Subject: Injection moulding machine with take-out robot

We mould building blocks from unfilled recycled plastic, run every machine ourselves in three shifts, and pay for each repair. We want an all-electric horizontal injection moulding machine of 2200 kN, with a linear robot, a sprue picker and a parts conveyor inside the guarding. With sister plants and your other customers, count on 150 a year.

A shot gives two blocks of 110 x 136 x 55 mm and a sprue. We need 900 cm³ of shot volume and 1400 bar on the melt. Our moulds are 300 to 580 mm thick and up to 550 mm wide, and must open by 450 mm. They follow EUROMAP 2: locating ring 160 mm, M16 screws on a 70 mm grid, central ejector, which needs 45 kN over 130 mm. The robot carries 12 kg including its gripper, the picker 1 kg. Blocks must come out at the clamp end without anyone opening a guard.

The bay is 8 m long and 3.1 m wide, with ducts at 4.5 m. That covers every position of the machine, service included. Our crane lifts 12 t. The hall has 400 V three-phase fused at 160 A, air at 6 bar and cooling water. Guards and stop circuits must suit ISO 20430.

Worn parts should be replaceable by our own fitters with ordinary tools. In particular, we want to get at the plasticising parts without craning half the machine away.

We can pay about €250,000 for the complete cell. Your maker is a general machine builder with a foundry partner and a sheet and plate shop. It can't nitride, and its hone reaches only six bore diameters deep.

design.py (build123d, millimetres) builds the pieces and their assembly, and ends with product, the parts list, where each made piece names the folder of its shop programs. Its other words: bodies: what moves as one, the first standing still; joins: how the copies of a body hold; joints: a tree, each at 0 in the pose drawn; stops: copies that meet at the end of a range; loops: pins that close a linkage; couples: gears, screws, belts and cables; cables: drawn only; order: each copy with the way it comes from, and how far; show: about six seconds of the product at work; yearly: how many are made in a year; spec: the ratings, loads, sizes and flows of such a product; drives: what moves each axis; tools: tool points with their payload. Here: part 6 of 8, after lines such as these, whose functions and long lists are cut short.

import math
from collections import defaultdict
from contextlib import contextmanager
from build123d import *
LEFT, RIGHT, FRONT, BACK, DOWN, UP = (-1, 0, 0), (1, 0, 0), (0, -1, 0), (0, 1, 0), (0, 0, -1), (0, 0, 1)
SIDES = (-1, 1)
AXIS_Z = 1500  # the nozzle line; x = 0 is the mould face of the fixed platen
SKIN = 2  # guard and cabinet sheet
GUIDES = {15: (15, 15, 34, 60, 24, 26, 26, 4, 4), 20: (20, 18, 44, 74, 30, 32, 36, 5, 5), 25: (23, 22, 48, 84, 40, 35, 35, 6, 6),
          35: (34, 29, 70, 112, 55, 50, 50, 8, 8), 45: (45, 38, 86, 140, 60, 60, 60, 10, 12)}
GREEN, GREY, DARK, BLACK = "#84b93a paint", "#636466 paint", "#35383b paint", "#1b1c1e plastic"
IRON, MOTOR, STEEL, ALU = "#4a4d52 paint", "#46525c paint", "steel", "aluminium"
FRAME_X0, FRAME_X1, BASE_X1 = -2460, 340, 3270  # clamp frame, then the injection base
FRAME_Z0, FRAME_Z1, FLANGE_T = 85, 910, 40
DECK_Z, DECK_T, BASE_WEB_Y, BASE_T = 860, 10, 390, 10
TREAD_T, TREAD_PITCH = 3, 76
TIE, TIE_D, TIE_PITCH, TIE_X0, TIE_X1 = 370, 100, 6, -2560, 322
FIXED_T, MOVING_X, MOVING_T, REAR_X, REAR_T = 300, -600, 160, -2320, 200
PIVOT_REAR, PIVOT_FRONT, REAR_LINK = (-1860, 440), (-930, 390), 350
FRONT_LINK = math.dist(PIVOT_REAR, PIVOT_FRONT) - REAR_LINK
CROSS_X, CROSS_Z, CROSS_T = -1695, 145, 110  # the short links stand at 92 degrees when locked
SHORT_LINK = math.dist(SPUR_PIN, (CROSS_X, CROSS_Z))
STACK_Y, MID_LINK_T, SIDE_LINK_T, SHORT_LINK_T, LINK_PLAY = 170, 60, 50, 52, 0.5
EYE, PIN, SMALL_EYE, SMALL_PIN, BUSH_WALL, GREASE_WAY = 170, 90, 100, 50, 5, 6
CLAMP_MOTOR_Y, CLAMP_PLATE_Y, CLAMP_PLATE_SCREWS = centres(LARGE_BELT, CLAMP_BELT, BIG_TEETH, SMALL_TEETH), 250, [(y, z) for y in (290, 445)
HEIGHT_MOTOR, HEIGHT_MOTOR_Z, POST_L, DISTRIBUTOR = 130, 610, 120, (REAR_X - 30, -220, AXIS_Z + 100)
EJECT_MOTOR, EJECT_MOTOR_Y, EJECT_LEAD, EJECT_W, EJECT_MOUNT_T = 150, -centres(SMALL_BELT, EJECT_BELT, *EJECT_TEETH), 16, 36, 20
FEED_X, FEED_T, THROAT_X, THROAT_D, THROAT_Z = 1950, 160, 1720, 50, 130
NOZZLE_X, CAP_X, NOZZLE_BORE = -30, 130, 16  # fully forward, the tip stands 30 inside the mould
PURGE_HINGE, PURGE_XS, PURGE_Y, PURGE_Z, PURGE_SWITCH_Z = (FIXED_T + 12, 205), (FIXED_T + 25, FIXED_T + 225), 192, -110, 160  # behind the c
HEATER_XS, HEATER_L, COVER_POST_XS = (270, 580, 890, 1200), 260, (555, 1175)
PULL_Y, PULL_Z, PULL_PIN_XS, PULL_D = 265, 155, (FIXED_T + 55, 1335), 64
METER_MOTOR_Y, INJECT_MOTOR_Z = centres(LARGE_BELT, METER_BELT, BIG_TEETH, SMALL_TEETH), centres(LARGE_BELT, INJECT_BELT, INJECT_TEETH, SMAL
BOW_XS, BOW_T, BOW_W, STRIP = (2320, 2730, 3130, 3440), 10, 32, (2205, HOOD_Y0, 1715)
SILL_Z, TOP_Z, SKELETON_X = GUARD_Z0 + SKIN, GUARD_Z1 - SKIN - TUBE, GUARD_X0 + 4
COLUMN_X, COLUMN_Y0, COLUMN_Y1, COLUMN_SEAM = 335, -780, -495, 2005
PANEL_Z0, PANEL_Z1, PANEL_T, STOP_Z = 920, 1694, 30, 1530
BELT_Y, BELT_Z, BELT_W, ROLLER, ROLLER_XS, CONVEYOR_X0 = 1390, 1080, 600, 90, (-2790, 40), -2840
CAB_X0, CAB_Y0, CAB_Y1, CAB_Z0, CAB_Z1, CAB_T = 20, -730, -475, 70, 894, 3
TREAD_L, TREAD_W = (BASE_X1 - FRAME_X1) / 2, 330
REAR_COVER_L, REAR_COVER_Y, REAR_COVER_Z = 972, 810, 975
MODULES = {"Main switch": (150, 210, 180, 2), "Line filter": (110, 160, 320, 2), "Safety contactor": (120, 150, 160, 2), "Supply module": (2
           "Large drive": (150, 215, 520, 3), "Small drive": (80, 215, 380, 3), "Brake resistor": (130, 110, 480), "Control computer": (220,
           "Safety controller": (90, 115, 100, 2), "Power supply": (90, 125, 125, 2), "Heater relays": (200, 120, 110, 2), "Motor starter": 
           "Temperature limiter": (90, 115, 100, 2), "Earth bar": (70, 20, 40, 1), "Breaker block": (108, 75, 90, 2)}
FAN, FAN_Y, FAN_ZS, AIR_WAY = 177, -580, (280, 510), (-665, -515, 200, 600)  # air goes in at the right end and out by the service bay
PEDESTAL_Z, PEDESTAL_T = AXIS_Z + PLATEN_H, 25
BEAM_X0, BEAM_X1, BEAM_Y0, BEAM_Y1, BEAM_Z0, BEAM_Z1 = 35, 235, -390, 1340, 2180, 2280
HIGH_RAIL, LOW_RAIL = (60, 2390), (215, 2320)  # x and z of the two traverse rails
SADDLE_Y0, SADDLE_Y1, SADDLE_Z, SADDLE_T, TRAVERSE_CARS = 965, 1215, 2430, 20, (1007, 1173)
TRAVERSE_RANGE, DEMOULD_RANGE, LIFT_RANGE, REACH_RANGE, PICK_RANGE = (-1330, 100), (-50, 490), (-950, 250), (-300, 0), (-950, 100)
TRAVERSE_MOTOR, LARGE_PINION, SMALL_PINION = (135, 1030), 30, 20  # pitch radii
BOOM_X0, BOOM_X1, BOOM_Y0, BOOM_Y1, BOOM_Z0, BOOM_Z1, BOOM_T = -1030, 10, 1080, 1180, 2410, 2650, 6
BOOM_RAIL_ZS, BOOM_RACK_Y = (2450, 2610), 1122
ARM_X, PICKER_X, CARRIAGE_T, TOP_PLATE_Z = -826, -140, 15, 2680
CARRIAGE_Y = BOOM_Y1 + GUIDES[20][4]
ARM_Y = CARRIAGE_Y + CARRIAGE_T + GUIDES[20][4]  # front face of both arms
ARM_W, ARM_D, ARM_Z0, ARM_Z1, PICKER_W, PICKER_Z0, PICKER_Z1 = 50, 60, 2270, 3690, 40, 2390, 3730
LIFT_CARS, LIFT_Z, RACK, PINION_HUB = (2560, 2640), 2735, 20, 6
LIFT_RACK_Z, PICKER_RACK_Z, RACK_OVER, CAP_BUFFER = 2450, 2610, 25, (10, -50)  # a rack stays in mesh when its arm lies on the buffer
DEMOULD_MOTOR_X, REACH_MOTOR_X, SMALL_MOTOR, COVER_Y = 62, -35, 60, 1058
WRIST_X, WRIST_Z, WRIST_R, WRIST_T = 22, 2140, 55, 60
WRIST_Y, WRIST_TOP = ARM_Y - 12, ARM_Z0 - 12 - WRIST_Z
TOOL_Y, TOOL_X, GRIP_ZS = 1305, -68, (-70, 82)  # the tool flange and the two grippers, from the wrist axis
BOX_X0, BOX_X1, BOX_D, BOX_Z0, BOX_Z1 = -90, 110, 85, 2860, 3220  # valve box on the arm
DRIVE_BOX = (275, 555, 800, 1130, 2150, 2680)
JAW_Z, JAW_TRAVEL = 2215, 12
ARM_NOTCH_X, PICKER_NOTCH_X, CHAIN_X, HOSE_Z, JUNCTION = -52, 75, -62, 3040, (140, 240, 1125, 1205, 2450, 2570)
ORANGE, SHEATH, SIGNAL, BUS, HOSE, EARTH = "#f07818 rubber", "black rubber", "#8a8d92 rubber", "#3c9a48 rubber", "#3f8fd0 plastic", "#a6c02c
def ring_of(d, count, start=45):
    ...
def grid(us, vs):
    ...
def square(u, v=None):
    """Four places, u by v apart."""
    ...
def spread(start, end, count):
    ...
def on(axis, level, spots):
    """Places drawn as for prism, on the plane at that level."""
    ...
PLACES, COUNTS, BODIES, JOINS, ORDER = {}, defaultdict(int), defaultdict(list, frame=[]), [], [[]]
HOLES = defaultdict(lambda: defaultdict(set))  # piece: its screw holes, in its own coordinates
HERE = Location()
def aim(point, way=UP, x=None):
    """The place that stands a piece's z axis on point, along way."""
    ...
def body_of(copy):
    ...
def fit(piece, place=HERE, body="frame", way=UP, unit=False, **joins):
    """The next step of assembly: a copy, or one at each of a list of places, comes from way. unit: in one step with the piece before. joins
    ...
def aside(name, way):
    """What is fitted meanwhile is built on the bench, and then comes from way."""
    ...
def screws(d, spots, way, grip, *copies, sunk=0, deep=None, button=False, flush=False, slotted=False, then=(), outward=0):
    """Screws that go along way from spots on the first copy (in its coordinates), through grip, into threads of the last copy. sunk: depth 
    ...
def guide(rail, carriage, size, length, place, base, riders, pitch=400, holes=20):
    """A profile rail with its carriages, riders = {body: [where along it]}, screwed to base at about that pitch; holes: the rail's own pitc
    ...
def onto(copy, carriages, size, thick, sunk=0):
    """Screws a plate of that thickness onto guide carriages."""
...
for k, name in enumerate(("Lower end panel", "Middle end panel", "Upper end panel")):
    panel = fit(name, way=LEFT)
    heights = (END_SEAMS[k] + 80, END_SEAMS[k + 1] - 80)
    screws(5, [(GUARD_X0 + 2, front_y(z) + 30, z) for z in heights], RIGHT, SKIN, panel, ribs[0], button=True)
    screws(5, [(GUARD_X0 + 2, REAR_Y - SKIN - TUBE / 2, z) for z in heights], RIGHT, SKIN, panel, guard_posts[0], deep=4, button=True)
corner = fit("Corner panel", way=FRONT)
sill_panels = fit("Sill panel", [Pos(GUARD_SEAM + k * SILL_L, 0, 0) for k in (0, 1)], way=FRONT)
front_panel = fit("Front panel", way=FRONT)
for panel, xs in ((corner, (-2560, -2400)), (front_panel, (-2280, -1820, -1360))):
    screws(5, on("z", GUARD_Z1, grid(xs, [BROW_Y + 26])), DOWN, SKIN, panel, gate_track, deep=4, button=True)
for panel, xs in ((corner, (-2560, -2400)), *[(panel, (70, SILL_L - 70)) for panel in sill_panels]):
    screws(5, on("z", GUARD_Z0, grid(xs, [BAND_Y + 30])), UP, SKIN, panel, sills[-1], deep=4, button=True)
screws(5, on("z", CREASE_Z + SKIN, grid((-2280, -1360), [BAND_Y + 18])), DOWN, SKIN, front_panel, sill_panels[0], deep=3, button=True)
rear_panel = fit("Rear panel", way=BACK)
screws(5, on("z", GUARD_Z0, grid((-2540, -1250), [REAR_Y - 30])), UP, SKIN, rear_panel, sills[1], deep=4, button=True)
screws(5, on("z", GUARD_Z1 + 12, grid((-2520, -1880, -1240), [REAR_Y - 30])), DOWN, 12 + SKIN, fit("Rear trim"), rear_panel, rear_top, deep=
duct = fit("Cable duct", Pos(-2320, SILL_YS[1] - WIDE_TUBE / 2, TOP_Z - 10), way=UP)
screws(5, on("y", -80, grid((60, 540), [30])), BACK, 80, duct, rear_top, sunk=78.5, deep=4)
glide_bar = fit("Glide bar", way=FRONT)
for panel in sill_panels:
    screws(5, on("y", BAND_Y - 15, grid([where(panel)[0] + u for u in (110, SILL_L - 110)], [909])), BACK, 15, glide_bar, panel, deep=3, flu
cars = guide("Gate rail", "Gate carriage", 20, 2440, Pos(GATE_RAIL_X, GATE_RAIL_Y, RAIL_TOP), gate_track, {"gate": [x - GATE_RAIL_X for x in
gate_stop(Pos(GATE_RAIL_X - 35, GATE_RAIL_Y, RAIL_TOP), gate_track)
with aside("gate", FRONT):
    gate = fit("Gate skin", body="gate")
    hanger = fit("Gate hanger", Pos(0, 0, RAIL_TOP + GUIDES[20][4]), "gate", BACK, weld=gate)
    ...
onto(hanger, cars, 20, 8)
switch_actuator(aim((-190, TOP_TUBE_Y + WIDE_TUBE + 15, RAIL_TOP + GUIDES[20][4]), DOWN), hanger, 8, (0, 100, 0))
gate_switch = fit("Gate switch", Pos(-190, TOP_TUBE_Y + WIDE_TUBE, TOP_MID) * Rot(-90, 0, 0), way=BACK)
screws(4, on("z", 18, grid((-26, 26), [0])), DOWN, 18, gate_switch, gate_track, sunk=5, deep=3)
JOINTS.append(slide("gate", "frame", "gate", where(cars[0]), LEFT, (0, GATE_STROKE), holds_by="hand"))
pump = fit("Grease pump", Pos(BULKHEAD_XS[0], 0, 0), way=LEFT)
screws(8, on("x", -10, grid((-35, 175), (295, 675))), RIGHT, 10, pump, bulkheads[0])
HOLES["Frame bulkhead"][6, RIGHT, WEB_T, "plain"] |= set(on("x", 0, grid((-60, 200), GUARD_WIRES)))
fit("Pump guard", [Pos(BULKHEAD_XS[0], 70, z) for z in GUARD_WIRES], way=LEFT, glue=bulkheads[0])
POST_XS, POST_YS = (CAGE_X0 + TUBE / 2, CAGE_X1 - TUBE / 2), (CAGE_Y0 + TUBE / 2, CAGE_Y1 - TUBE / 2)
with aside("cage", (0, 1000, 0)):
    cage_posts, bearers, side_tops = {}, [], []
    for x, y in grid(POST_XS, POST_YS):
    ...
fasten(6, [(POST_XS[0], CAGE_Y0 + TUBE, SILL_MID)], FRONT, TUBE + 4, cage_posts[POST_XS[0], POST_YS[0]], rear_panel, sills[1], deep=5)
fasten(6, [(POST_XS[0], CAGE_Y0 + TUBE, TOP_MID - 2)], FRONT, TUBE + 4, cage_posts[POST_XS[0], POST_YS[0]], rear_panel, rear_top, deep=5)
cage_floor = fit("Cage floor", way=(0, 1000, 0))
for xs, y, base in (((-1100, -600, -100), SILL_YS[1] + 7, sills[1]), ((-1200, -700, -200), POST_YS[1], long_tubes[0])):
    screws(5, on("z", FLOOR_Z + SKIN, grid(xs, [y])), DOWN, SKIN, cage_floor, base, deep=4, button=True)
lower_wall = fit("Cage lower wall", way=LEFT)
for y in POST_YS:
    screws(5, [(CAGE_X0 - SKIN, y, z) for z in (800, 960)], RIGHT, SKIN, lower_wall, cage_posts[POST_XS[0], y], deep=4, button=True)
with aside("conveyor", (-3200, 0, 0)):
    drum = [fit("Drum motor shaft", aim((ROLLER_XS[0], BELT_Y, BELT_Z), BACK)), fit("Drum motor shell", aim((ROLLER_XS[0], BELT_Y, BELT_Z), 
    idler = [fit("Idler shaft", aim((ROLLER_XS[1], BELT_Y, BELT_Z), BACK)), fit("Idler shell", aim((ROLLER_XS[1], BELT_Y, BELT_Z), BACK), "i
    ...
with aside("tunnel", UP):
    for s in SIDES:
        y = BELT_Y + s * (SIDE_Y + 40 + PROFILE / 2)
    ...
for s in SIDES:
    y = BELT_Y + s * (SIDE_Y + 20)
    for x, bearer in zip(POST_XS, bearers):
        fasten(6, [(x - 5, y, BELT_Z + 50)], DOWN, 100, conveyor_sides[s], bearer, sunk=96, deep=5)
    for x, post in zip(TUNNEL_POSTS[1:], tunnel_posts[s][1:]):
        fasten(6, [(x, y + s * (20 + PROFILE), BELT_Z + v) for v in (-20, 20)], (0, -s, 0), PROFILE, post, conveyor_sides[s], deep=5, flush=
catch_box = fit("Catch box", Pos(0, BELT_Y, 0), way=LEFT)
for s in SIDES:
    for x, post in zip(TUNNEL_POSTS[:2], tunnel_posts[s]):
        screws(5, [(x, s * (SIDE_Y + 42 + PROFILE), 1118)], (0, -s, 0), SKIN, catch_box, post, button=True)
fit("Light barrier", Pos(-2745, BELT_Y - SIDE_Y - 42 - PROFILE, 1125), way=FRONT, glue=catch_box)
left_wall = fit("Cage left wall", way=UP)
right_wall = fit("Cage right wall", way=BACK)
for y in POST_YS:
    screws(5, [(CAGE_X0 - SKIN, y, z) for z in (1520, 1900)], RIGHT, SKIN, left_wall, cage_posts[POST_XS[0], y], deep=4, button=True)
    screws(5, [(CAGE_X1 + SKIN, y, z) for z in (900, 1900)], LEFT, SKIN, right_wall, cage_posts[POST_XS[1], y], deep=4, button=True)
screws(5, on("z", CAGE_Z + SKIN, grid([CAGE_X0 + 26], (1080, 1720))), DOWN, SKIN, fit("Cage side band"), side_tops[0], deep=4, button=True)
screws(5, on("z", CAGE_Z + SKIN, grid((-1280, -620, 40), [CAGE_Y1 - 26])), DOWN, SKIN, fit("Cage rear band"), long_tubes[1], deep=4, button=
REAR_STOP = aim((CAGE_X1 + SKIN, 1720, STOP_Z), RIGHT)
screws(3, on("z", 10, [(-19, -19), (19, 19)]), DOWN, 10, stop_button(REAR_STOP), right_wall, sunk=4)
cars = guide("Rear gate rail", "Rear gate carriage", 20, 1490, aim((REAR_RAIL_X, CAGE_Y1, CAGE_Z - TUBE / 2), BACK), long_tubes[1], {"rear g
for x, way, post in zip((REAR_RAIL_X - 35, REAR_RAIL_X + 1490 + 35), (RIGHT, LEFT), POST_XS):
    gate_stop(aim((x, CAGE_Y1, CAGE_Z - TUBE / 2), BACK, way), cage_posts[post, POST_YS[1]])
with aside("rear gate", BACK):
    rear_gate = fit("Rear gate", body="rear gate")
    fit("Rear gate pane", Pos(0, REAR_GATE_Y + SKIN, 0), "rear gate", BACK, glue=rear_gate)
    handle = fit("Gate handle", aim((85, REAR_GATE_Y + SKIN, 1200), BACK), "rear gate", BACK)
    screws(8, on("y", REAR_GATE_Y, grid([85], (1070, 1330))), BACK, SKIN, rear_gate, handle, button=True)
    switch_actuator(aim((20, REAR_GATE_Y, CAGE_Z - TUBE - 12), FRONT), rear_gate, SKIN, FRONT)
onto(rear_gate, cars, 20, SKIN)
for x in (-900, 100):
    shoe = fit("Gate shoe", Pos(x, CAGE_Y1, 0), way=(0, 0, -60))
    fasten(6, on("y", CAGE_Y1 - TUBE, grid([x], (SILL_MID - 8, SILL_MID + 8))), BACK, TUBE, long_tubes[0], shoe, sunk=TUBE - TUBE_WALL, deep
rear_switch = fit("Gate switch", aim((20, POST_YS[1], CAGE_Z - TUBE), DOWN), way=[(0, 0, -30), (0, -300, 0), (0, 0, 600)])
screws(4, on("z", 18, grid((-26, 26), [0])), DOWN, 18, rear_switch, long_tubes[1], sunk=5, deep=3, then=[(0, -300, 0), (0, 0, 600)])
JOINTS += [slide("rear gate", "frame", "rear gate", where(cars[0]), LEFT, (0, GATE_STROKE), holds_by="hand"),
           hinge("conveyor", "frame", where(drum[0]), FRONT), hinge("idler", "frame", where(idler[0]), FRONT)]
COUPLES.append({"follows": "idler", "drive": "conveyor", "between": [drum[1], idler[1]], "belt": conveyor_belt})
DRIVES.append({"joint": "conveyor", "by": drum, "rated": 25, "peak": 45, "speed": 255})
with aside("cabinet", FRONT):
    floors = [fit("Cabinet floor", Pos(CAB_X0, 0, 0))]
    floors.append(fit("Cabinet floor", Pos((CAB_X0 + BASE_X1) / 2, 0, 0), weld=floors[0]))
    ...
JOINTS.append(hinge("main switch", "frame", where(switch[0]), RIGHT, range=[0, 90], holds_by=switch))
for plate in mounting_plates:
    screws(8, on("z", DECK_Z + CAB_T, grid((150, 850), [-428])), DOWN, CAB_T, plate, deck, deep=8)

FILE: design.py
for k in (0, 1):
    top_tread = fit("Top tread", Pos(FRAME_X1 + TREAD_L * (k + 0.5), CAB_Y0 + TREAD_W / 2, CAB_Z1 + CAB_T), way=FRONT)
    for u, roof in ((-TREAD_L / 2 + 16, roofs[k]), (TREAD_L / 2 - 16, roofs[1])):
        screws(5, on("z", TREAD_T, grid([u], (-130, 60))), DOWN, TREAD_T, top_tread, roof, deep=3, button=True)
with aside("rear covers", UP):
    rear_covers = fit("Rear cover", [Pos(BASE_X1 - REAR_COVER_L * k, 0, 0) for k in (3, 2, 1)])
    fit("Rear cover end", Pos(BASE_X1 - 3 * REAR_COVER_L + 4, 0, 0), way=LEFT, weld=rear_covers[0])
    fit("Rear cover end", Pos(BASE_X1 - 6, 0, 0), way=RIGHT, weld=rear_covers[2])
    manifold = fit("Water manifold", Pos(BASE_X1 - 370, REAR_COVER_Y, 700), way=BACK)
    fasten(6, [(PLACES[manifold] * Pos(u, -SKIN, 0)).position for u in (-110, 110)], BACK, SKIN, rear_covers[2], manifold, button=True)
ORDER[-1][-1] = {"put": ["@rear covers"], "from": list(BACK), "travel": 600}
for cover in rear_covers:
    screws(6, on("z", DECK_Z + SKIN, grid((100, 870), [420])), DOWN, SKIN, cover, deck, button=True)

# ---- operator column
column = fit("Column", way=FRONT)
screws(5, on("z", CAB_Z1 + CAB_T + SKIN, grid((33, COLUMN_X - 25), [-560])), DOWN, SKIN, column, roofs[0], deep=3, button=True)
column_head = fit("Column head")
screws(5, on("z", COLUMN_SEAM + SKIN, grid((28, COLUMN_X - 28), (-690, -560))), DOWN, SKIN, column_head, column, deep=3, button=True)
shelf = fit("Lamp shelf", Pos(0, 0, 2178), weld=column_head)
LAMP = Pos(240, -560, 2178 + CAB_T)
lamp = fit("Lamp base", LAMP)
fit("Lamp lens", LAMP, unit=True)
fit("Lamp top", LAMP, unit=True)
screws(4, on("z", 0, grid((218, 262), [-560])), UP, CAB_T, shelf, lamp)
PANEL = Pos(0, COLUMN_Y0, 0)
operator_panel = fit("Operator panel", PANEL, way=FRONT)
fit("Touch screen", PANEL, unit=True, glue=operator_panel)
fit("Panel knob", aim((262, COLUMN_Y0 - PANEL_T, 975), FRONT), unit=True, press=operator_panel)
screws(6, on("y", COLUMN_Y0 + SKIN, grid((70, COLUMN_X - 70), (1050, 1560))), FRONT, SKIN, column, operator_panel, button=True)
STOP = aim((COLUMN_X / 2, COLUMN_Y0 - PANEL_T, STOP_Z), FRONT)
screws(3, on("z", 10, [(-19, -19), (19, 19)]), DOWN, 10, stop_button(STOP), operator_panel, sunk=4)

# ---- robot beam, a weldment that is bolted to the fixed platen
with aside("robot beam", UP):
    pedestal_plate = fit("Pedestal plate", Pos(0, 0, PEDESTAL_Z))
    beam = fit("Beam", weld=fit("Pedestal", weld=pedestal_plate))
    rail_tubes = [fit("High rail tube", weld=beam), fit("Low rail bar", weld=beam)]
    beam_ends = [fit("Beam end", Pos(0, y, 0), way=way, weld=beam) for y, way in ((BEAM_Y0 - 10, FRONT), (BEAM_Y1, BACK))]
    box_brackets = fit("Drive box bracket", [Pos(0, y, 0) for y in (850, 1080)], way=RIGHT, weld=beam)
    for end, y, way in zip(beam_ends, (BEAM_Y0, BEAM_Y1), (BACK, FRONT)):
        HOLES["Beam end"][6, BACK, 10, "tap"].add((HIGH_RAIL[0], 0, HIGH_RAIL[1] + 16))
        fit("Buffer", aim((HIGH_RAIL[0], y, HIGH_RAIL[1] + 16), way), way=way)
screws(16, on("z", PEDESTAL_T, grid((40, 185), (-230, -185, 185, 230))), DOWN, PEDESTAL_T, pedestal_plate, fixed, then=[(-400, 0, 0), (0, 0, 900)])
TRAVERSE_RAIL_Y = BEAM_Y0 + 15
traverse_cars = [guide("Traverse rail", "Traverse carriage", 25, BEAM_Y1 - BEAM_Y0 - 30, aim((x, TRAVERSE_RAIL_Y, z), UP, BACK), rail_tube, {"traverse": [y - TRAVERSE_RAIL_Y for y in TRAVERSE_CARS]}, 60, 60)
                 for (x, z), rail_tube in zip((HIGH_RAIL, LOW_RAIL), rail_tubes)]
PINION_Z = SADDLE_Z + SADDLE_T - 68 - RACK
traverse_rack = fit("Traverse rack", aim((TRAVERSE_MOTOR[0] - LARGE_PINION, -360, PINION_Z), UP, BACK))
fasten(6, on("x", HIGH_RAIL[0] - 25, grid(spread(-320, 1160, 7), [PINION_Z + RACK / 2])), RIGHT, 50, rail_tubes[0], traverse_rack, sunk=44, deep=6, button=True)  # from behind, clear of the teeth

# ---- traverse saddle and boom
spacers = fit("Saddle spacer", [PLACES[car] * Pos(0, 0, GUIDES[25][4]) for car in traverse_cars[1]], "traverse")
with aside("boom", UP):
    traverse_saddle = fit("Traverse saddle", Pos(0, 0, SADDLE_Z), "traverse")
    root = fit("Boom root", HERE, "traverse", LEFT, weld=traverse_saddle)
    fit("Boom gusset", Pos(0, BOOM_Y0 + 12, SADDLE_Z + SADDLE_T), "traverse", weld=[root, traverse_saddle])
    boom = fit("Boom", HERE, "traverse", LEFT, weld=root)
    boom_end = fit("Boom end", HERE, "traverse", LEFT, weld=boom)
    for z in spread(*BOOM_RAIL_ZS, 5)[1::2]:
        screw_in("Buffer", boom_end, 6, (BOOM_X0, CARRIAGE_Y + CARRIAGE_T / 2, z), LEFT, 10)
    MOTOR_SEAT = aim((*TRAVERSE_MOTOR, SADDLE_Z + SADDLE_T), DOWN)
    traverse_motor = [fit("Traverse motor case", MOTOR_SEAT, "traverse"), fit("Traverse motor shaft", MOTOR_SEAT, "traverse pinion", unit=True)]
    fasten(6, on("z", SADDLE_Z, [(TRAVERSE_MOTOR[0] + u, TRAVERSE_MOTOR[1] + v) for u, v in square(72)]), UP, SADDLE_T, traverse_saddle, traverse_motor[0], sunk=7)
    traverse_pinion = pinion_on("Traverse pinion", MOTOR_SEAT * Pos(0, 0, 68), traverse_motor[1])
onto(traverse_saddle, traverse_cars[0], 25, SADDLE_T, 7)
for spacer, car in zip(spacers, traverse_cars[1]):
    fasten(6, [(PLACES[car] * Pos(u, v, 130)).position for u, v in square(35)], DOWN, 90, traverse_saddle, spacer, car, sunk=7, deep=6)
junction = fit("Junction box", body="traverse")
screws(5, on("z", JUNCTION[5], grid([165], (1140, 1190))), DOWN, 120, junction, traverse_saddle, sunk=110)
boom_cars = [guide("Boom rail", "Boom carriage", 20, 1030, aim((BOOM_X0, BOOM_Y1, z), BACK), boom,
                   {"demould": [ARM_X + u - BOOM_X0 for u in (-95, 60)], "reach": [PICKER_X + u - BOOM_X0 for u in (-60, 95)]}, 60, 60) for z in BOOM_RAIL_ZS]
boom_rack = fit("Boom rack", Pos(-900, BOOM_RACK_Y, BOOM_Z1), "traverse")
screws(6, on("z", RACK, grid(spread(40, 860, 4), [11])), DOWN, RACK, boom_rack, boom, sunk=7, deep=5)


# ---- the two carriages, each with its arm
def carriage(name, x, hand, body, arm_body, wide, rail_z, rail_length, rack_z, radius, motor_x, motors, cars):
    """Builds a carriage on the bench and hangs it on the boom. hand: the side of the lift gear."""
    home, lift_x = Pos(x, ARM_Y, 0), x + hand * (wide / 2 + RACK + radius)
    arm_name, rail, lift = ("Arm", "Arm", "Lift") if name == "Arm" else ("Picker arm", "Picker", "Picker")
    with aside(f"{name.lower()} carriage", [[0, 0, 25], [0, 400, 0]]):
        arm = fit(arm_name, home, arm_body)
        cap = fit(f"{name} cap", home * Pos(0, 0, ARM_Z1 if hand < 0 else PICKER_Z1), arm_body, weld=arm)
        foot = fit(f"{name} foot", home * Pos(0, 0, ARM_Z0 if hand < 0 else PICKER_Z0), arm_body, DOWN, weld=arm)
        if hand > 0:
            fit("Jaw stem", Pos(x, ARM_Y + 30, JAW_Z), arm_body, DOWN, weld=foot)
        lift_cars = guide(f"{rail} rail", f"{rail} carriage", 20, rail_length, aim((x, ARM_Y, rail_z), FRONT, UP), arm, {body: [z - rail_z for z in LIFT_CARS]}, 200)
        lift_rack = fit(f"{lift} rack", aim((x + hand * (wide / 2 + RACK), ARM_Y + 30 + hand * RACK / 2, rack_z), (0, -hand, 0), UP), arm_body, (hand, 0, 0))
        fasten(5, on("x", x - hand * wide / 2, grid([ARM_Y + 30], spread(rack_z + 40, rack_z + 1060, 5))), (hand, 0, 0), wide, arm, lift_rack, sunk=0.9 * wide)  # from behind, clear of the teeth
        screw_in("Arm buffer", cap, 8, (*CAP_BUFFER, 0), UP, 12)
        plate = fit(f"{name} carriage plate", Pos(x, CARRIAGE_Y, 0), body, FRONT)
        onto(plate, lift_cars, 20, CARRIAGE_T, 6)
        with aside(f"{name.lower()} drives", UP):
            top = fit(f"{name} top plate", Pos(x, 0, TOP_PLATE_Z), body)
            seat = aim((x + motor_x, BOOM_RACK_Y - SMALL_PINION, TOP_PLATE_Z + CARRIAGE_T), DOWN, FRONT)
            motor = [fit(f"{motors} motor case", seat, body), fit(f"{motors} motor shaft", seat, f"{body} pinion", unit=True)]
            screws(4, on("z", 0, [(motor_x + u, BOOM_RACK_Y - SMALL_PINION + v) for u, v in square(44)]), UP, CARRIAGE_T, top, motor[0], sunk=5)
            boom_pinion = pinion_on("Boom pinion", seat * Pos(0, 0, 23), motor[1])
            axle = aim((lift_x, ARM_Y - 35, LIFT_Z), BACK)
            gear = [fit(f"{lift} motor case", Pos(lift_x, ARM_Y - 35, LIFT_Z - 40), body), fit(f"{lift} motor shaft", axle, f"{arm_body} pinion", unit=True)]
            fasten(6, on("z", TOP_PLATE_Z, [(lift_x + u, ARM_Y - 35 + v) for u, v in square(56)]), UP, CARRIAGE_T, top, gear[0], sunk=7)
            lift_pinion = pinion_on(f"{lift} pinion", axle * Pos(0, 0, 55), gear[1])
        ORDER[-1][-1] = {"put": [f"@{name.lower()} drives"], "from": list(FRONT), "travel": 300}
        screws(6, on("z", CARRIAGE_T, grid((-hand * 85, -hand * 35, hand * 15), [CARRIAGE_Y + CARRIAGE_T / 2])), DOWN, CARRIAGE_T, top, plate, sunk=7)
    onto(plate, cars, 20, CARRIAGE_T, 6)
    JOINTS.extend([slide(body, "traverse", body, where(cars[0]), RIGHT, DEMOULD_RANGE if hand < 0 else REACH_RANGE), slide(arm_body, body, arm_body, where(lift_cars[0]), UP, LIFT_RANGE if hand < 0 else PICK_RANGE),
                   hinge(f"{body} pinion", body, where(motor[1]), UP), hinge(f"{arm_body} pinion", body, where(gear[1]), BACK)])
    COUPLES.extend([{"follows": f"{body} pinion", "drive": body, "ratio": math.degrees(1 / SMALL_PINION), "between": [boom_pinion, boom_rack], "unit": True},
                    {"follows": f"{arm_body} pinion", "drive": arm_body, "ratio": hand * math.degrees(1 / radius), "between": [lift_pinion, lift_rack], "unit": True}])
    return arm, foot, top, motor, gear


arm, arm_foot, arm_top, demould_motor, lift_motor = carriage("Arm", ARM_X, -1, "demould", "vertical", ARM_W, 2273, 1400, LIFT_RACK_Z, 30, DEMOULD_MOTOR_X, "Demould", boom_cars[0][:2] + boom_cars[1][:2])

picker, picker_foot, picker_top, reach_motor, pick_motor = carriage("Picker", PICKER_X, 1, "reach", "picker vertical", PICKER_W, 2420, 1240, PICKER_RACK_Z, 35, REACH_MOTOR_X, "Reach", boom_cars[0][2:] + boom_cars[1][2:])

# ---- wrist and gripper
WRIST = Pos(ARM_X + WRIST_X, WRIST_Y, WRIST_Z)
LIFTED = [(0, 260, 0), (0, 0, 1800)]  # out of the cage, behind the boom
with aside("wrist", [(0, 0, -30), *LIFTED]):
    wrist_housing = fit("Wrist housing", WRIST, "vertical")
    actuator = [fit("Wrist actuator", WRIST * aim((0, 0, 0), BACK), "vertical", FRONT), fit("Wrist flange", WRIST * aim((0, 0, 0), BACK), "wrist", unit=True)]
    screws(5, on("y", WRIST_T, ring_of(68, 4)), FRONT, WRIST_T - 50, wrist_housing, actuator[0], sunk=5.5)
    wrist_cover = fit("Wrist cover", WRIST * aim((0, 0, 0), FRONT), "vertical", FRONT)
    screws(4, on("z", 3, [(-35, 80), (25, 80), (0, 50)]), DOWN, 3, wrist_cover, wrist_housing, button=True)
    fit("Wrist ring", WRIST * aim((0, -3, 0), FRONT), "vertical", FRONT, glue=wrist_cover)
    lever = fit("Tool lever", WRIST * Pos(0, WRIST_T + 2, 0), "wrist", BACK)
    screws(6, on("y", 15, ring_of(40, 4)), FRONT, 15, lever, actuator[1], sunk=7)
screws(6, on("z", 0, [(-33, 8), (-33, 38), (48, 8), (48, 38)]), DOWN, 12, arm_foot, wrist_housing)
TOOL = Pos(ARM_X + WRIST_X + TOOL_X, TOOL_Y, WRIST_Z)
tool_flange = fit("Tool flange", TOOL, "wrist", [(-30, 0, 0), *LIFTED])
screws(6, on("x", -10, grid([WRIST_Y + WRIST_T + 9.5 - TOOL_Y], (-15, 15))), RIGHT, 10, tool_flange, lever, sunk=6.5)
with aside("gripper", [(-30, 0, 0), *LIFTED]):
    gripper_plate = fit("Gripper plate", TOOL * Pos(-10, 0, 0), "wrist")
    cups = []
    for z in GRIP_ZS:
        bar = fit("Gripper bar", TOOL * aim((-20, 0, z), LEFT), "wrist", LEFT)
        screws(8, [(0, 0, z)], LEFT, 10, gripper_plate, bar)
        cup_plate = fit("Cup plate", TOOL * Pos(-125, 0, z), "wrist", LEFT)
        screws(8, [(-15, 0, 0)], RIGHT, 15, cup_plate, bar, sunk=9)
        HOLES["Cup plate"][8, RIGHT, 15, "tap"] |= {(-15, 0, v) for v in (-35, 35)}
        cups.append(fit("Suction cup", [TOOL * aim((-140, 0, z + v), LEFT) for v in (-35, 35)], "wrist", LEFT))
screws(6, on("x", -10, square(60, 40)), RIGHT, 10, gripper_plate, tool_flange, deep=8)
blocks = [fit("Moulded block", TOOL * Pos(-162, 0, z), "wrist", [(-30, 0, 0), *LIFTED]) for z in GRIP_ZS]

# ---- valve box, sprue jaw, covers and the robot's drives
BOX = Pos(ARM_X, ARM_Y + ARM_D, 0)
with aside("valve box", BACK):
    valve_box = fit("Valve box", BOX, "vertical")
    valves = fit("Valve terminal", BOX * Pos(10, SKIN, 2950), "vertical", BACK)
    screws(4, on("y", 0, grid((-45, 65), [2950])), BACK, SKIN, valve_box, valves, button=True)
    arm_board = board_on(valve_box, BOX * aim((10, SKIN, 3115), BACK), "vertical")
screws(6, on("y", SKIN, grid([0], (2885, 3195))), FRONT, SKIN, valve_box, arm, deep=5, button=True)
lid = fit("Valve box lid", BOX, "vertical", BACK)
for x, way in ((BOX_X0 - SKIN, RIGHT), (BOX_X1 + SKIN, LEFT)):
    screws(4, on("x", x, grid([BOX_D - 15], (2900, 3180))), way, SKIN, lid, valve_box, deep=3, button=True)
jaw = [fit("Sprue gripper", Pos(PICKER_X, ARM_Y + 30, JAW_Z), "picker vertical", [(0, 0, -40), *LIFTED]), fit("Sprue jaw", Pos(PICKER_X, ARM_Y + 30, JAW_Z), "sprue jaw", unit=True)]
arm_cover = fit("Arm cover", Pos(ARM_X, 0, 0), "demould", FRONT)
screws(5, on("y", COVER_Y, grid((-20, 80), [TOP_PLATE_Z + 4])), BACK, SKIN, arm_cover, arm_top, button=True)
fit("Arm cover band", Pos(ARM_X, 0, 0), "demould", FRONT, glue=arm_cover)
screws(5, on("y", COVER_Y, grid((20, 110), [TOP_PLATE_Z + 7.5])), BACK, SKIN, fit("Picker cover", Pos(PICKER_X, 0, 0), "reach", FRONT), picker_top, button=True)
saddle_cover = fit("Saddle cover", HERE, "traverse", FRONT)
screws(5, on("y", SADDLE_Y0 - SKIN, grid((105, 175), [SADDLE_Z + 10])), BACK, SKIN, saddle_cover, traverse_saddle, button=True)
fit("Saddle band", HERE, "traverse", FRONT, glue=saddle_cover)
with aside("drive box", RIGHT):
    drive_box = fit("Drive box")
    robot_drives = fit("Robot drives", Pos(DRIVE_BOX[0] + SKIN, 965, 2500) * Rot(0, 0, 90), way=RIGHT)
    screws(5, on("y", -3, [(0, s * (MODULES["Robot drives"][2] / 2 + 11)) for s in SIDES]), BACK, 3, robot_drives, drive_box, deep=3)
for y, bracket in zip((850, 1080), box_brackets):
    screws(8, on("x", DRIVE_BOX[0] + SKIN, grid([y], (2212, 2248))), LEFT, SKIN, drive_box, bracket)
box_door = fit("Drive box door", way=RIGHT)
for y, way in ((DRIVE_BOX[2] - SKIN, BACK), (DRIVE_BOX[3] + SKIN, FRONT)):
    screws(5, on("y", y, grid([DRIVE_BOX[1] - 13], (2200, 2540))), way, SKIN, box_door, drive_box, deep=3, button=True)
fit("Drive box trim", glue=drive_box)

JOINTS += [
    slide("traverse", "frame", "traverse", where(traverse_cars[0][0]), BACK, TRAVERSE_RANGE),
    hinge("traverse pinion", "traverse", where(traverse_motor[1]), UP),
    hinge("wrist", "vertical", where(actuator[1]), FRONT, range=[0, 90]),
    slide("sprue jaw", "picker vertical", "sprue jaw", where(jaw[1]), LEFT, (0, JAW_TRAVEL)),
]
COUPLES.append({"follows": "traverse pinion", "drive": "traverse", "ratio": math.degrees(1 / LARGE_PINION), "between": [traverse_pinion, traverse_rack], "unit": True})
DRIVES += [
    {"joint": "traverse", "by": traverse_motor, "rated": 780, "peak": 2250, "speed": 2000},
    {"joint": "demould", "by": demould_motor, "rated": 580, "peak": 1700, "speed": 1500},
    {"joint": "vertical", "by": lift_motor, "rated": 490, "peak": 1450, "speed": 3000, "brake": True},
    {"joint": "wrist", "by": actuator, "rated": 35, "peak": 35, "speed": 180},
    {"joint": "reach", "by": reach_motor, "rated": 290, "peak": 870, "speed": 1000},
    {"joint": "picker vertical", "by": pick_motor, "rated": 140, "peak": 420, "speed": 3000, "brake": True},
    {"joint": "sprue jaw", "by": jaw, "rated": 120, "peak": 120, "speed": 100},
]

# ---- wiring in the cabinet
CABLES = []
(main_switch,), (line_filter,), (supply,), (supply_breakers, drive_breakers), (computer,), (safety,), (power,), (relays,), (starter,) = (units[name] for name in (
    "Main switch", "Line filter", "Supply module", "Breaker block", "Control computer", "Safety controller", "Power supply", "Heater relays", "Motor starter"))
contactors, large, small, (limiter,), earth_bars = (units[name] for name in ("Safety contactor", "Large drive", "Small drive", "Temperature limiter", "Earth bar"))
lead(30, SHEATH, (2650, 900, 15), (2650, 100, 15), (2650, -200, 150), (2650, -590, 150), *gland(main_switch, -1, 40, 100, 150)[::-1])
jumper(26, SHEATH, gland(main_switch, -1, -40, 50, 205), gland(line_filter, -1, 0, 50, 205))
jumper(26, SHEATH, gland(line_filter, 1, -30, 50, 770), gland(contactors[1], 1, 0, 50, 770))
jumper(26, SHEATH, gland(contactors[1], -1, 0, 70, 430), gland(contactors[0], -1, 0, 70, 430))
jumper(26, SHEATH, gland(contactors[0], 1, 20, 50, 840), gland(supply, 1, 60, 50, 840))
lead(16, SHEATH, *gland(supply, -1, 50, 60, 150), (1720, -538, 150), (1720, -335, 150), (1720, -335, 240))  # to the brake resistor
for a, b in ((supply, large[2]), (large[2], large[1]), (large[1], large[0])):  # DC bus, and fieldbus with STO and 24 V
    jumper(18, SHEATH, gland(a, 1, -40, 50, 830), gland(b, 1, 40, 50, 830))
    jumper(7, BUS, gland(a, 1, -40, 160, 800), gland(b, 1, 40, 160, 800))
jumper(10, SHEATH, gland(large[0], 1, 0, 100, 790), gland(small[0], 1, -20, 100, 790))
jumper(10, SHEATH, gland(small[0], 1, 20, 100, 650), gland(small[1], 1, 0, 100, 650))
jumper(7, BUS, gland(large[0], 1, 0, 190, 780), gland(small[0], 1, -20, 190, 780))
jumper(7, BUS, gland(small[0], 1, 20, 190, 640), gland(small[1], 1, -20, 190, 640))
jumper(7, BUS, gland(small[1], 1, 20, 100, 770), gland(computer, 1, -80, 100, 770))
jumper(7, BUS, gland(computer, 1, 80, 100, 765), gland(safety, 1, -20, 100, 765))
jumper(14, SHEATH, gland(line_filter, 1, 20, 50, 745), gland(supply_breakers, 1, 0, 50, 745))
lead(16, SHEATH, *plug(supply_breakers, 1, -5, -620), (2945, -620, 825), (1238, -620, 825), *gland(limiter, 1, 33, 85, 700)[::-1])
jumper(14, SHEATH, plug(limiter, 1, -20), plug(relays, -1, 50))
lead(10, SHEATH, *plug(supply_breakers, -1, -32, -600), (2918, -588, 797), (1040, -588, 797), (1040, -588, 530), *gland(power, 1, 25, 110, 530)[::-1])
lead(5, SIGNAL, *plug(power, 1, 0, -644), (840, -644, 778), (2990, -644, 778), (2990, -650, FAN_ZS[1] + 70), (BASE_X1 - 90, -650, FAN_ZS[1] + 70))
lead(5, SIGNAL, *[(BASE_X1 - u, -650, z) for u, z in ((90, FAN_ZS[1] - 70), (120, FAN_ZS[1] - 70), (120, FAN_ZS[0] + 70), (90, FAN_ZS[0] + 70))])
lead(10, EARTH, *gland(main_switch, -1, 15, 100, 560), (2965, -578, 560), *plug(earth_bars[2], 1, 15, -578)[::-1])
for a, b in zip(earth_bars, earth_bars[1:]):
    jumper(10, EARTH, plug(a, 1, 15, -545), plug(b, 1, -15, -545))
jumper(14, SHEATH, plug(contactors[0], 1, -30, -690), plug(drive_breakers, 1, -30, -690))
lead(8, SHEATH, *plug(drive_breakers, -1, -10, -600), (2350, -600, 303), (2350, -586, 785), (1200, -586, 785), *gland(starter, 1, 0, 90, 600)[::-1])
for k, contactor in enumerate(contactors):
    jumper(6, SIGNAL, gland(safety, 1, 25 - 15 * k, 100, 850 + 10 * k), gland(contactor, 1, -10, 135, 850 + 10 * k))
lead(8, SIGNAL, *gland(power, 1, -20), *gland(computer, -1, -70))
jumper(6, SIGNAL, gland(computer, -1, 80, 40, 555), gland(safety, -1, -20, 40, 555))
jumper(6, BUS, plug(computer, -1, 60), plug(relays, 1, -50))
jumper(6, SIGNAL, plug(safety, -1, 20), plug(starter, 1))
jumper(6, BUS, plug(computer, -1, 30, -640), socket(cabinet_board, "bus", 4, 141.4))
jumper(5, SIGNAL, plug(power, -1, 20, -630), socket(cabinet_board, "bus", -4, 131.4))

# ---- to the clamp, the conveyor and the rear gate: across the base, then under the rear outriggers
TRAY_Z = SILL_Z - 15


def rearward(start, x, y, z=150):
    return [*start, *[(*start[-1][:2], z), (x, start[-1][1], z)] * (x != start[-1][0]), (x, y, z), (x, y, TRAY_Z)]


lead(28, ORANGE, *rearward(gland(large[0], -1, 0, 100, 140), 450, 540, 140), (-1280, 540, TRAY_Z), (-1280, CLAMP_MOTOR_Y, 1850), "rear platen", (-1904, CLAMP_MOTOR_Y, 1850), (-1904, CLAMP_MOTOR_Y, 1646))
lead(12, ORANGE, *rearward(gland(small[0], -1, 0, 70, 150), 600, 575), (-1320, 575, TRAY_Z), (-1320, 575, 1900), "rear platen", (-2098, 520, 1900), (-2098, 520, 2110), (-2098, 81, 2110))
lead(14, ORANGE, *gland(small[0], 1, 20, 44, 800), (-1000, -522, 800), (-1000, -522, 1100), "moving platen", (EJECT_MOTOR_X - 234, -490, 1250), (EJECT_MOTOR_X - 234, EJECT_MOTOR_Y, 1409))
lead(8, SIGNAL, *rearward(plug(computer, -1, -10), 620, 595, 165), (-2540, 595, TRAY_Z), (-2540, 595, 450), (-2540, 190, 450))
lead(8, SHEATH, *rearward(plug(starter, -1, 0, -680), 635, 615, 180), (-2500, 615, TRAY_Z), (-2500, 1084, TRAY_Z), (-2500, 1084, 970), (ROLLER_XS[0], 1084, 970), (ROLLER_XS[0], 1084, BELT_Z - 15))
lead(5, SIGNAL, *rearward(socket(cabinet_board, "inputs", 0, 110), 650, 635, 180), (-2450, 635, TRAY_Z), (-2450, 988, TRAY_Z), (-2450, 988, 1125), (-2700, 988, 1125))
lead(6, SIGNAL, *rearward(plug(safety, -1, -20, -700), 665, 655, 165), (105, 655, TRAY_Z), (105, 1010, TRAY_Z), (105, 1010, 1967), (105, POST_YS[1], 1967), (56, POST_YS[1], 1967))
lead(6, SIGNAL, *rearward(plug(safety, -1, 0, -690), 560, 645, 150), (95, 645, TRAY_Z), (95, 1010, TRAY_Z), (95, 1010, STOP_Z), (95, 1720, STOP_Z), REAR_STOP.position)
GREASE_X, GREASE_Y, GREASE_Z = DISTRIBUTOR[0] + 15, *DISTRIBUTOR[1:]
lead(6, SHEATH, (-2560, 160, 560), (-2560, 160, 900), "rear platen", (-2560, GREASE_Y + 30, 1200), (GREASE_X, GREASE_Y + 30, 1300), (GREASE_X, GREASE_Y + 30, GREASE_Z - 20))
for level, s in square(2):  # grease to the four rear pivots
    x, y, z = PIVOT_REAR[0], GREASE_Y - 24 + 12 * s, AXIS_Z + level * (PIVOT_REAR[1] + EYE / 2)
    lead(4, SHEATH, "rear platen", (GREASE_X, y, GREASE_Z + (36 if level > 0 else -20)), (GREASE_X, y, z + 25 * level), (x - 70 - 20 * s, y, z + 25 * level), (x, s * STACK_Y, z + 25 * level), (x, s * STACK_Y, z))

def spot_on(copy, *at):
    return tuple((PLACES[copy] * Pos(at)).position)


# two more distributors ride on the crosshead and on the moving platen
for k, (body, unit, way) in enumerate((("crosshead", cross_distributor, [(CROSS_X + 63, -300, AXIS_Z + 100), (CROSS_X + 63, -226, AXIS_Z + 100), spot_on(cross_distributor, 15, 36, 36)]),
                                       ("moving platen", platen_distributor, [(BRIDGE_X - 150, -510, AXIS_Z + 200), (BRIDGE_X - 20, -300, AXIS_Z + 200), spot_on(platen_distributor, 15, 50, 0)]))):
    z = GREASE_Z - 6 + 12 * k
    lead(6, SHEATH, "rear platen", (GREASE_X, GREASE_Y - 50, z), (GREASE_X, -500, z), (REAR_X + 260, -500, z), body, *way)
for k, link in enumerate(short_links):  # spur bushes
    level, (x, y, _) = -1 if k < 2 else 1, spot_on(cross_distributor, 30 - 10 * (1 + k % 2), -42, 0)
    lead(4, SHEATH, "crosshead", (x, y, AXIS_Z + 20 * level), (x, y, AXIS_Z + 230 * level), (x + 10, where(link)[1], AXIS_Z + 290 * level), body_of(link),
         spot_on(link, SHORT_LINK + 75, -80, 0), spot_on(link, SHORT_LINK + 75, 0, 0), spot_on(link, SHORT_LINK + SMALL_EYE / 2, 0, 0))
for level in SIDES:  # crosshead pins
    lead(4, SHEATH, "crosshead", (CROSS_X + 63, -162, AXIS_Z + 20 * level), (CROSS_X + 63, -162, AXIS_Z + level * CROSS_Z), (CROSS_X + 63, 0, AXIS_Z + level * CROSS_Z), (CROSS_X + 45, 0, AXIS_Z + level * CROSS_Z))
lead(4, SHEATH, "crosshead", spot_on(cross_distributor, 8, -50, 0), (CROSS_X + 70, -62, AXIS_Z))  # ball nut
for (level, s), link in front_links.items():  # knees and front pivots
    for k, u in enumerate((0, FRONT_LINK)):
        y, x = -30 - 24 * s + 12 * k - 6, BRIDGE_X - 110 - 10 * k
        lead(4, SHEATH, "moving platen", (BRIDGE_X - 40, y, AXIS_Z + 200 + 6 * level), (x, y, AXIS_Z + 200 + 6 * level), (x, y, AXIS_Z + 530 * level), (x, s * STACK_Y, AXIS_Z + 530 * level),
             body_of(link), spot_on(link, u, EYE / 2 + 25, 0), spot_on(link, u, EYE / 2, 0))
lead(4, SHEATH, "moving platen", spot_on(platen_distributor, 15, -50, 0), (BRIDGE_X - 20, 50, AXIS_Z + 200), (PLATE_X - 14, 50, AXIS_Z + 200), "ejector", (PLATE_X - 8, 50, AXIS_Z + 90), (PLATE_X - 8, 0, AXIS_Z + 75), (PLATE_X - 8, 0, AXIS_Z + 47))

# ---- to the injection unit: the heaters' conduit, and an energy chain into the hood
lead(25, SHEATH, *gland(relays, -1, 60, 100, 150), (728, -578, 150), (728, 0, 150), (728, 0, 330), (1700, 0, 330), (1700, 0, 1000), (1070, 0, 1000, 250), "swivel", (1070, 0, AXIS_Z - 120))
for x, after in zip(HEATER_XS, HEATER_XS[1:]):
    lead(14, SIGNAL, "swivel", (x + HEATER_L - 60, 0, AXIS_Z - 118), (after + 60, 0, AXIS_Z - 118))
lead(5, SIGNAL, "swivel", (HEATER_XS[0] + 60, 0, AXIS_Z - 110), (80, 0, AXIS_Z - 110), (80, 0, AXIS_Z - 27))
lead(8, SIGNAL, "swivel", (HEATER_XS[0] + 60, 14, AXIS_Z - 112), (CAP_X + 50, 14, AXIS_Z - 112), (CAP_X + 50, 14, AXIS_Z - 83))
lead(4, SIGNAL, "swivel", (HEATER_XS[3] + HEATER_L - 60, 0, AXIS_Z - 112), (1560, 0, AXIS_Z - 112), (1610, 0, AXIS_Z - 150), (THROAT_X, 0, AXIS_Z - 150), (THROAT_X, 0, AXIS_Z - 100))  # throat thermocouple
UNIT_CHAIN = [(1620, 400, 1020, 150), (1620, 400, 1320, 150), "swivel"]
lead(64, SHEATH, (2440, 400, 1020), *UNIT_CHAIN, (1900, 400, 1320))
for k in SIDES:  # water to the neck and back, beside the chain
    (x, y, z), (u, v, w) = spot_on(manifold, 50 * k, 25, 170), spot_on(nipples[1, k], 0, 0, 24)
    lead(16, HOSE, (x, y, z), (x, y, 1020), (x, 452 + 10 * k, 1020), *beside(UNIT_CHAIN, 52 + 10 * k), (1850, 452 + 10 * k, 1320), (1850, 390, 1445 + 55 * k), (u, 390, 1445 + 55 * k), (u, v + 60, w), (u, v, w))
(u, v, w), (_, _, z) = (spot_on(nipples[-1, k], 0, 0, 24) for k in SIDES)
lead(16, HOSE, "swivel", (u, v, w), (u, v - 52, w), (u, v - 52, z), (u, v, z))


def to_unit(start, x, y, z):
    """From the cabinet through the middle bulkhead and the deck into the chain; y and z: the place in it."""
    low = start[-1][2]
    return [*start, *[(x, start[-1][1], low)] * (x != start[-1][0]), (x, 110 + 2 * y, low), (x, 110 + 2 * y, 480 + 3 * z),
            *beside([(2700 + 2 * z, 110 + y, 480), (2700 + 2 * z, 340, 720), (2700 + 2 * z, 340, 1020), (2480, 400, 1020), *UNIT_CHAIN, (2020, 400, 1320)], y, z)]


lead(28, ORANGE, *to_unit(gland(large[1], -1, 0, 100, 140), 1450, -15, 0), (2020, 385, 1700), (2504, 385, 1700), (2504, 385, AXIS_Z + INJECT_MOTOR_Z), (2504, 146, AXIS_Z + INJECT_MOTOR_Z))
lead(28, ORANGE, *to_unit(gland(large[2], -1, 0, 100, 140), 1650, 15, 0), (2020, 425, 1700), (2400, 425, 1700), (2400, 425, 1900), "injection", (2846, METER_MOTOR_Y, 1900), (2846, METER_MOTOR_Y, 1646))
lead(10, ORANGE, *to_unit(gland(small[1], -1, -20, 70, 125), 680, -6, -22), (2020, 330, 1262), (2020, -PULL_Y, 1262), (2020, -PULL_Y, AXIS_Z - PULL_Z - 37))
lead(10, ORANGE, *to_unit(gland(small[1], -1, -5, 70, 125), 695, -6, 22), (2020, 355, 1420), (2020, 355, AXIS_Z + PULL_Z), (2020, PULL_Y + 37, AXIS_Z + PULL_Z))
lead(6, SIGNAL, *to_unit(plug(computer, -1, -40) + [(850, -660, 185)], 710, 6, -22), (2060, 455, 1500), (2060, 455, 1730), (2425, 340, 1740), "injection", (2425, 0, 1760), (2425, 0, AXIS_Z + 90))
lead(5, SIGNAL, *to_unit(socket(cabinet_board, "outputs", -9, 40) + [(946, -538.6, 190)], 695, 6, 22), (2050, 406, 1720), (2050, -320, 1720), (STRIP[0] + 25, -320, STRIP[2]), (STRIP[0] + 25, *STRIP[1:]))


# ---- up the column: panel, stop button, lamp, gate switch, and the robot's supply
def upward(start, x, y, z):
    return [*start, (start[-1][0], y, z), (x, y, z)]


lead(8, BUS, *upward(gland(computer, 1, -40, 80), COLUMN_X / 2, -558, 850), (COLUMN_X / 2, -558, 1250), (COLUMN_X / 2, COLUMN_Y0, 1250))
lead(6, SIGNAL, *upward(gland(safety, 1, -5, 95), COLUMN_X / 2, -573, 862), (COLUMN_X / 2, -573, STOP_Z), (COLUMN_X / 2, COLUMN_Y0 - PANEL_T, STOP_Z))
lead(6, SIGNAL, *upward(plug(safety, 1, 0, -630), 150, -630, 862), (150, -630, 1500), (60, -689, TOP_MID), (-154, -689, TOP_MID))
lead(6, SIGNAL, *upward(plug(safety, 1, 20, -636), 180, -636, 850), (180, -636, 1000), (FIXED_T + 9, -520, AXIS_Z + PURGE_SWITCH_Z), spot_on(purge_switch, -36, 0, 9))
lead(5, SIGNAL, *upward(socket(cabinet_board, "outputs", 0, 200) + [(760, -698.6, 300), (760, -698.6, 700)], 200, -618, 850), (200, -618, 1000), (240, -560, 2000), (240, -560, 2181))
lead(5, SIGNAL, *upward(socket(cabinet_board, "outputs", 9, 190) + [(750, -688.6, 300), (750, -688.6, 700)], 70, -606, 835), (70, -606, 660))
BEAM_WAY = [(-455, 2120), (-455, 2212), (1430, 2212)]
lead(14, SHEATH, *upward(plug(drive_breakers, -1, 20, -625) + [(2325, -625, 303)], 128, -596, 812), (128, -596, 2000), *[(111, y, z) for y, z in BEAM_WAY], (195, 1450, 2258), (440, 1450, 2258), (440, 1040, 2258), (440, 1040, 2380))
lead(7, BUS, *upward(gland(computer, 1, 0, 70), 190, -548, 865), (190, -548, 2000), *[(130, y - 10, z - 6) for y, z in BEAM_WAY], (155, 1425, 2236), (420, 1425, 2236), (420, 1070, 2236), (420, 1070, 2380))

# ---- on the robot: energy chains along the beam, the boom and both arms
BEAM_CHAIN = [(330, 2291, 60), (330, 2411, 60), "traverse", (1290, 2411, 60), (1290, 2531, 60), (JUNCTION[3], 2531)]


def along_beam(x):
    return [item if isinstance(item, str) else (x, *item) for item in BEAM_CHAIN]


lead(20, SHEATH, (400, 1000, 2380), (400, 1000, 2291), (400, 1420, 2291), (178, 1420, 2291), *along_beam(178))
lead(8, HOSE, (45, -600, 660), (45, -600, 740), (135, -615, 800), (135, -615, 2000), *[(130, y - 10, z + 6) for y, z in BEAM_WAY], (162, 1420, 2291), *along_beam(162))
lead(10, ORANGE, "traverse", (193, 1150, JUNCTION[5]), (193, 1150, 2677), (193, 1042, 2677))
NOTCH_Y, PLATE_Z, CHAIN_Z0, CHAIN_Z1 = COVER_Y + 8, TOP_PLATE_Z + CARRIAGE_T + 14, 2436, 2622
ARM_CHAIN = [(-1038, 1150, CHAIN_Z0, 93), (-1038, 1150, CHAIN_Z1, 93), "demould", (-925, 1150, CHAIN_Z1)]
PICKER_CHAIN = [(-540, 1105, CHAIN_Z0, 93), (-540, 1105, CHAIN_Z1, 93), "reach", (-260, 1105, CHAIN_Z1)]
lead(30, SHEATH, "traverse", (-590, 1150, CHAIN_Z0), *ARM_CHAIN)
lead(30, SHEATH, "traverse", (-390, 1105, CHAIN_Z0), *PICKER_CHAIN)


def to_arm(y, z, x):
    return ["traverse", *beside([(JUNCTION[0], 1150, 2503), (-40, 1150, 2503), (-130, 1150, CHAIN_Z0), *ARM_CHAIN], y, z), (ARM_X + x, NOTCH_Y, CHAIN_Z1 + z)]


def to_picker(y, z, x):
    return ["traverse", *beside([(JUNCTION[0], 1138, 2475), (-10, 1138, 2475), (-110, 1105, CHAIN_Z0), *PICKER_CHAIN], y, z), (PICKER_X + x, NOTCH_Y, CHAIN_Z1 + z)]


lead(10, ORANGE, *to_arm(6, -6, DEMOULD_MOTOR_X), (ARM_X + DEMOULD_MOTOR_X, NOTCH_Y, 2838))
lead(10, ORANGE, *to_arm(-6, -6, ARM_NOTCH_X - 12), (ARM_X + ARM_NOTCH_X - 12, NOTCH_Y, PLATE_Z), (ARM_X - 155, 1173, PLATE_Z), (ARM_X - 155, 1173, 2835))
lead(10, ORANGE, *to_picker(-6, -6, REACH_MOTOR_X), (PICKER_X + REACH_MOTOR_X, NOTCH_Y, 2833))
lead(10, ORANGE, *to_picker(6, -6, PICKER_NOTCH_X - 8), (PICKER_X + PICKER_NOTCH_X - 8, NOTCH_Y, PLATE_Z), (PICKER_X + 75, 1174, PLATE_Z), (PICKER_X + 75, 1174, 2905))
BOX_Y, MAST_X = ARM_Y + ARM_D, ARM_X + CHAIN_X


def mast(x):
    return [(x, 1150, PLATE_Z), (x, 1150, 3390, 105), (x, BOX_Y + 45, 3390, 105), "vertical"]


lead(28, SHEATH, "demould", *mast(MAST_X), (MAST_X, BOX_Y + 45, BOX_Z1))
lead(8, HOSE, *to_arm(-6, 6, ARM_NOTCH_X), (ARM_X + ARM_NOTCH_X, NOTCH_Y, PLATE_Z), *mast(MAST_X - 4), (MAST_X - 4, BOX_Y + 45, 3120), (MAST_X + 20, BOX_Y + 45, 3040), (MAST_X + 20, BOX_Y + 45, 2995))
lead(6, BUS, *to_arm(6, 6, ARM_NOTCH_X + 10), (ARM_X + ARM_NOTCH_X + 10, NOTCH_Y, PLATE_Z), *mast(MAST_X + 6), (MAST_X + 6, BOX_Y + 45, 3141), *socket(arm_board, "bus", 0, 22.4)[::-1])
for name, x in (("outputs", 35), ("inputs", 70)):
    lead(5, SIGNAL, "vertical", *socket(arm_board, name, 0, 22.4), (ARM_X + x, BOX_Y + 45, 3040), (ARM_X + x, BOX_Y + 45, 2995))
for s in SIDES:  # wrist hoses, down inside the arm
    x = ARM_X + 3.5 * s
    lead(6, HOSE, "vertical", (x, BOX_Y + 35, 2995), (x, BOX_Y + 35, HOSE_Z), (x, ARM_Y + ARM_D / 2, HOSE_Z), (x, ARM_Y + ARM_D / 2, WRIST_Z + 36))
for (u, v), cup in zip(square(7), cups[0] + cups[1]):
    x, y, z = where(cup)
    lead(4, SHEATH, "vertical", (ARM_X + u, BOX_Y + 30 + v, 2905), (ARM_X + u, BOX_Y + 30 + v, 2330), "wrist", (x + 70, y + 70, z), (x + 70, y, z), (x + 15, y, z))


def picker_mast(u):
    return [(PICKER_X + 127 + u, 1240, PLATE_Z), (PICKER_X + 140 + u, BOX_Y + 13, 3370, 70), (PICKER_X + u, BOX_Y + 13, 3370, 70), "picker vertical"]

lead(22, SHEATH, "reach", *picker_mast(0), (PICKER_X, BOX_Y + 13, 3080))
for d, finish, y, u in ((6, HOSE, -6, -4), (5, SIGNAL, 6, 4)):
    x = PICKER_NOTCH_X + 9 + u
    lead(d, finish, *to_picker(y, 6, x), (PICKER_X + x, NOTCH_Y, PLATE_Z), (PICKER_X + 127 + u, 1140, PLATE_Z), *picker_mast(u), (PICKER_X + u, BOX_Y + 13, JAW_Z - 25), (PICKER_X + u, ARM_Y + 43, JAW_Z - 25))

PIECES = {
    "Frame sole": {"folder": "frame_sole", "material": "mild steel S235", "finish": DARK},
    "Frame cap": {"folder": "frame_cap", "material": "mild steel S235", "finish": DARK},
    "Frame web": {"folder": "frame_web", "material": "mild steel S235", "finish": DARK},
    "Frame bulkhead": {"folder": "frame_bulkhead", "material": "mild steel S235", "finish": DARK},
    "Frame rib": {"folder": "frame_rib", "material": "mild steel S235", "finish": DARK},
    "Frame post": {"folder": "frame_post", "material": "mild steel S235", "finish": DARK},
    "Foot lug": {"folder": "foot_lug", "material": "mild steel S235", "finish": DARK},
    "Levelling foot": {"bought": "machine levelling foot 190, M24 stud, with rubber pad and lock ring", "finish": "#c2c4b4 paint", "grams": 5200, "threads": [thread(True, 24, 3, FRAME_Z0, 270)]},
    "Drop tread": {"folder": "drop_tread", "material": "aluminium 5052-H32", "finish": ALU},
    "Drop wall": {"folder": "drop_wall", "material": "steel DC01", "finish": DARK},
    "Base sole": {"folder": "base_sole", "material": "mild steel S235", "finish": DARK},
    "Base web": {"folder": "base_web", "material": "mild steel S235", "finish": DARK},
    "Base bulkhead": {"folder": "base_bulkhead", "material": "mild steel S235", "finish": DARK},
    "Deck": {"folder": "deck", "material": "mild steel S235", "finish": DARK},
    "Rail bed": {"folder": "rail_bed", "material": "mild steel S235", "finish": DARK},
    "Rod rest": {"folder": "rod_rest", "material": "mild steel S235", "finish": DARK},
    "Drip apron": {"folder": "drip_apron", "material": "steel DC01", "finish": DARK},
    "Fixed platen": {"folder": "fixed_platen", "material": "ductile iron", "finish": IRON},
    "Moving platen": {"folder": "moving_platen", "material": "ductile iron", "finish": IRON},
    "Rear platen": {"folder": "rear_platen", "material": "ductile iron", "finish": IRON},
    "Pivot lug": {"folder": "pivot_lug", "material": "structural steel S355", "finish": IRON},
    "Platen shim": {"folder": "platen_shim", "material": "mild steel S235", "finish": "blackened steel"},
    "Platen foot": {"folder": "platen_foot", "material": "mild steel S235", "finish": IRON},
    "Platen shoe": {"folder": "platen_shoe", "material": "mild steel S235", "finish": IRON},
    "Platen rail": {"bought": "roller guide size 45, rail 2420 with four sealed carriages", "finish": STEEL, "grams": 25000},
    "Platen carriage": {"bought": "roller guide size 45, rail 2420 with four sealed carriages", "finish": STEEL, "grams": 2700, "threads": threads("Platen carriage")},
    "Tie bar": {"folder": "tie_bar", "material": "alloy steel 42CrMo4", "finish": "chrome", "threads": [thread(True, TIE_D, TIE_PITCH, 0, 650), thread(True, TIE_D, TIE_PITCH, TIE_X1 - TIE_X0 - 130, TIE_X1 - TIE_X0)]},
    "Tie nut": {"folder": "tie_nut", "material": "alloy steel 42CrMo4", "finish": "blackened steel", "threads": [thread(False, TIE_D, TIE_PITCH, 0, 95)]},
    "Tie lock": {"folder": "tie_lock", "material": "mild steel S235", "finish": "zinc steel"},
    "Height nut": {"folder": "height_nut", "material": "phosphor bronze", "finish": "bronze", "threads": [thread(False, TIE_D, TIE_PITCH, 0, 110)]},
    "Nut retainer": {"folder": "nut_retainer", "material": "steel C45", "finish": "blackened steel"},
    "Nut sprocket": {"folder": "nut_sprocket", "material": "steel C45", "finish": "blackened steel"},
    "Drive sprocket": {"folder": "drive_sprocket", "material": "steel C45", "finish": "blackened steel"},
    "Idler sprocket": {"bought": "idler sprocket 10B-1, 17 teeth, on a sealed ball bearing, bore 16", "finish": "blackened steel", "grams": 380},
    "Idler hub": {"bought": "idler sprocket 10B-1, 17 teeth, on a sealed ball bearing, bore 16", "finish": STEEL, "grams": 160},
    "Idler nut": {"bought": "ISO4032 M16"},
    "Height chain": {"bought": "roller chain 10B-1, 238 links, endless", "finish": "blackened steel", "grams": 3400},
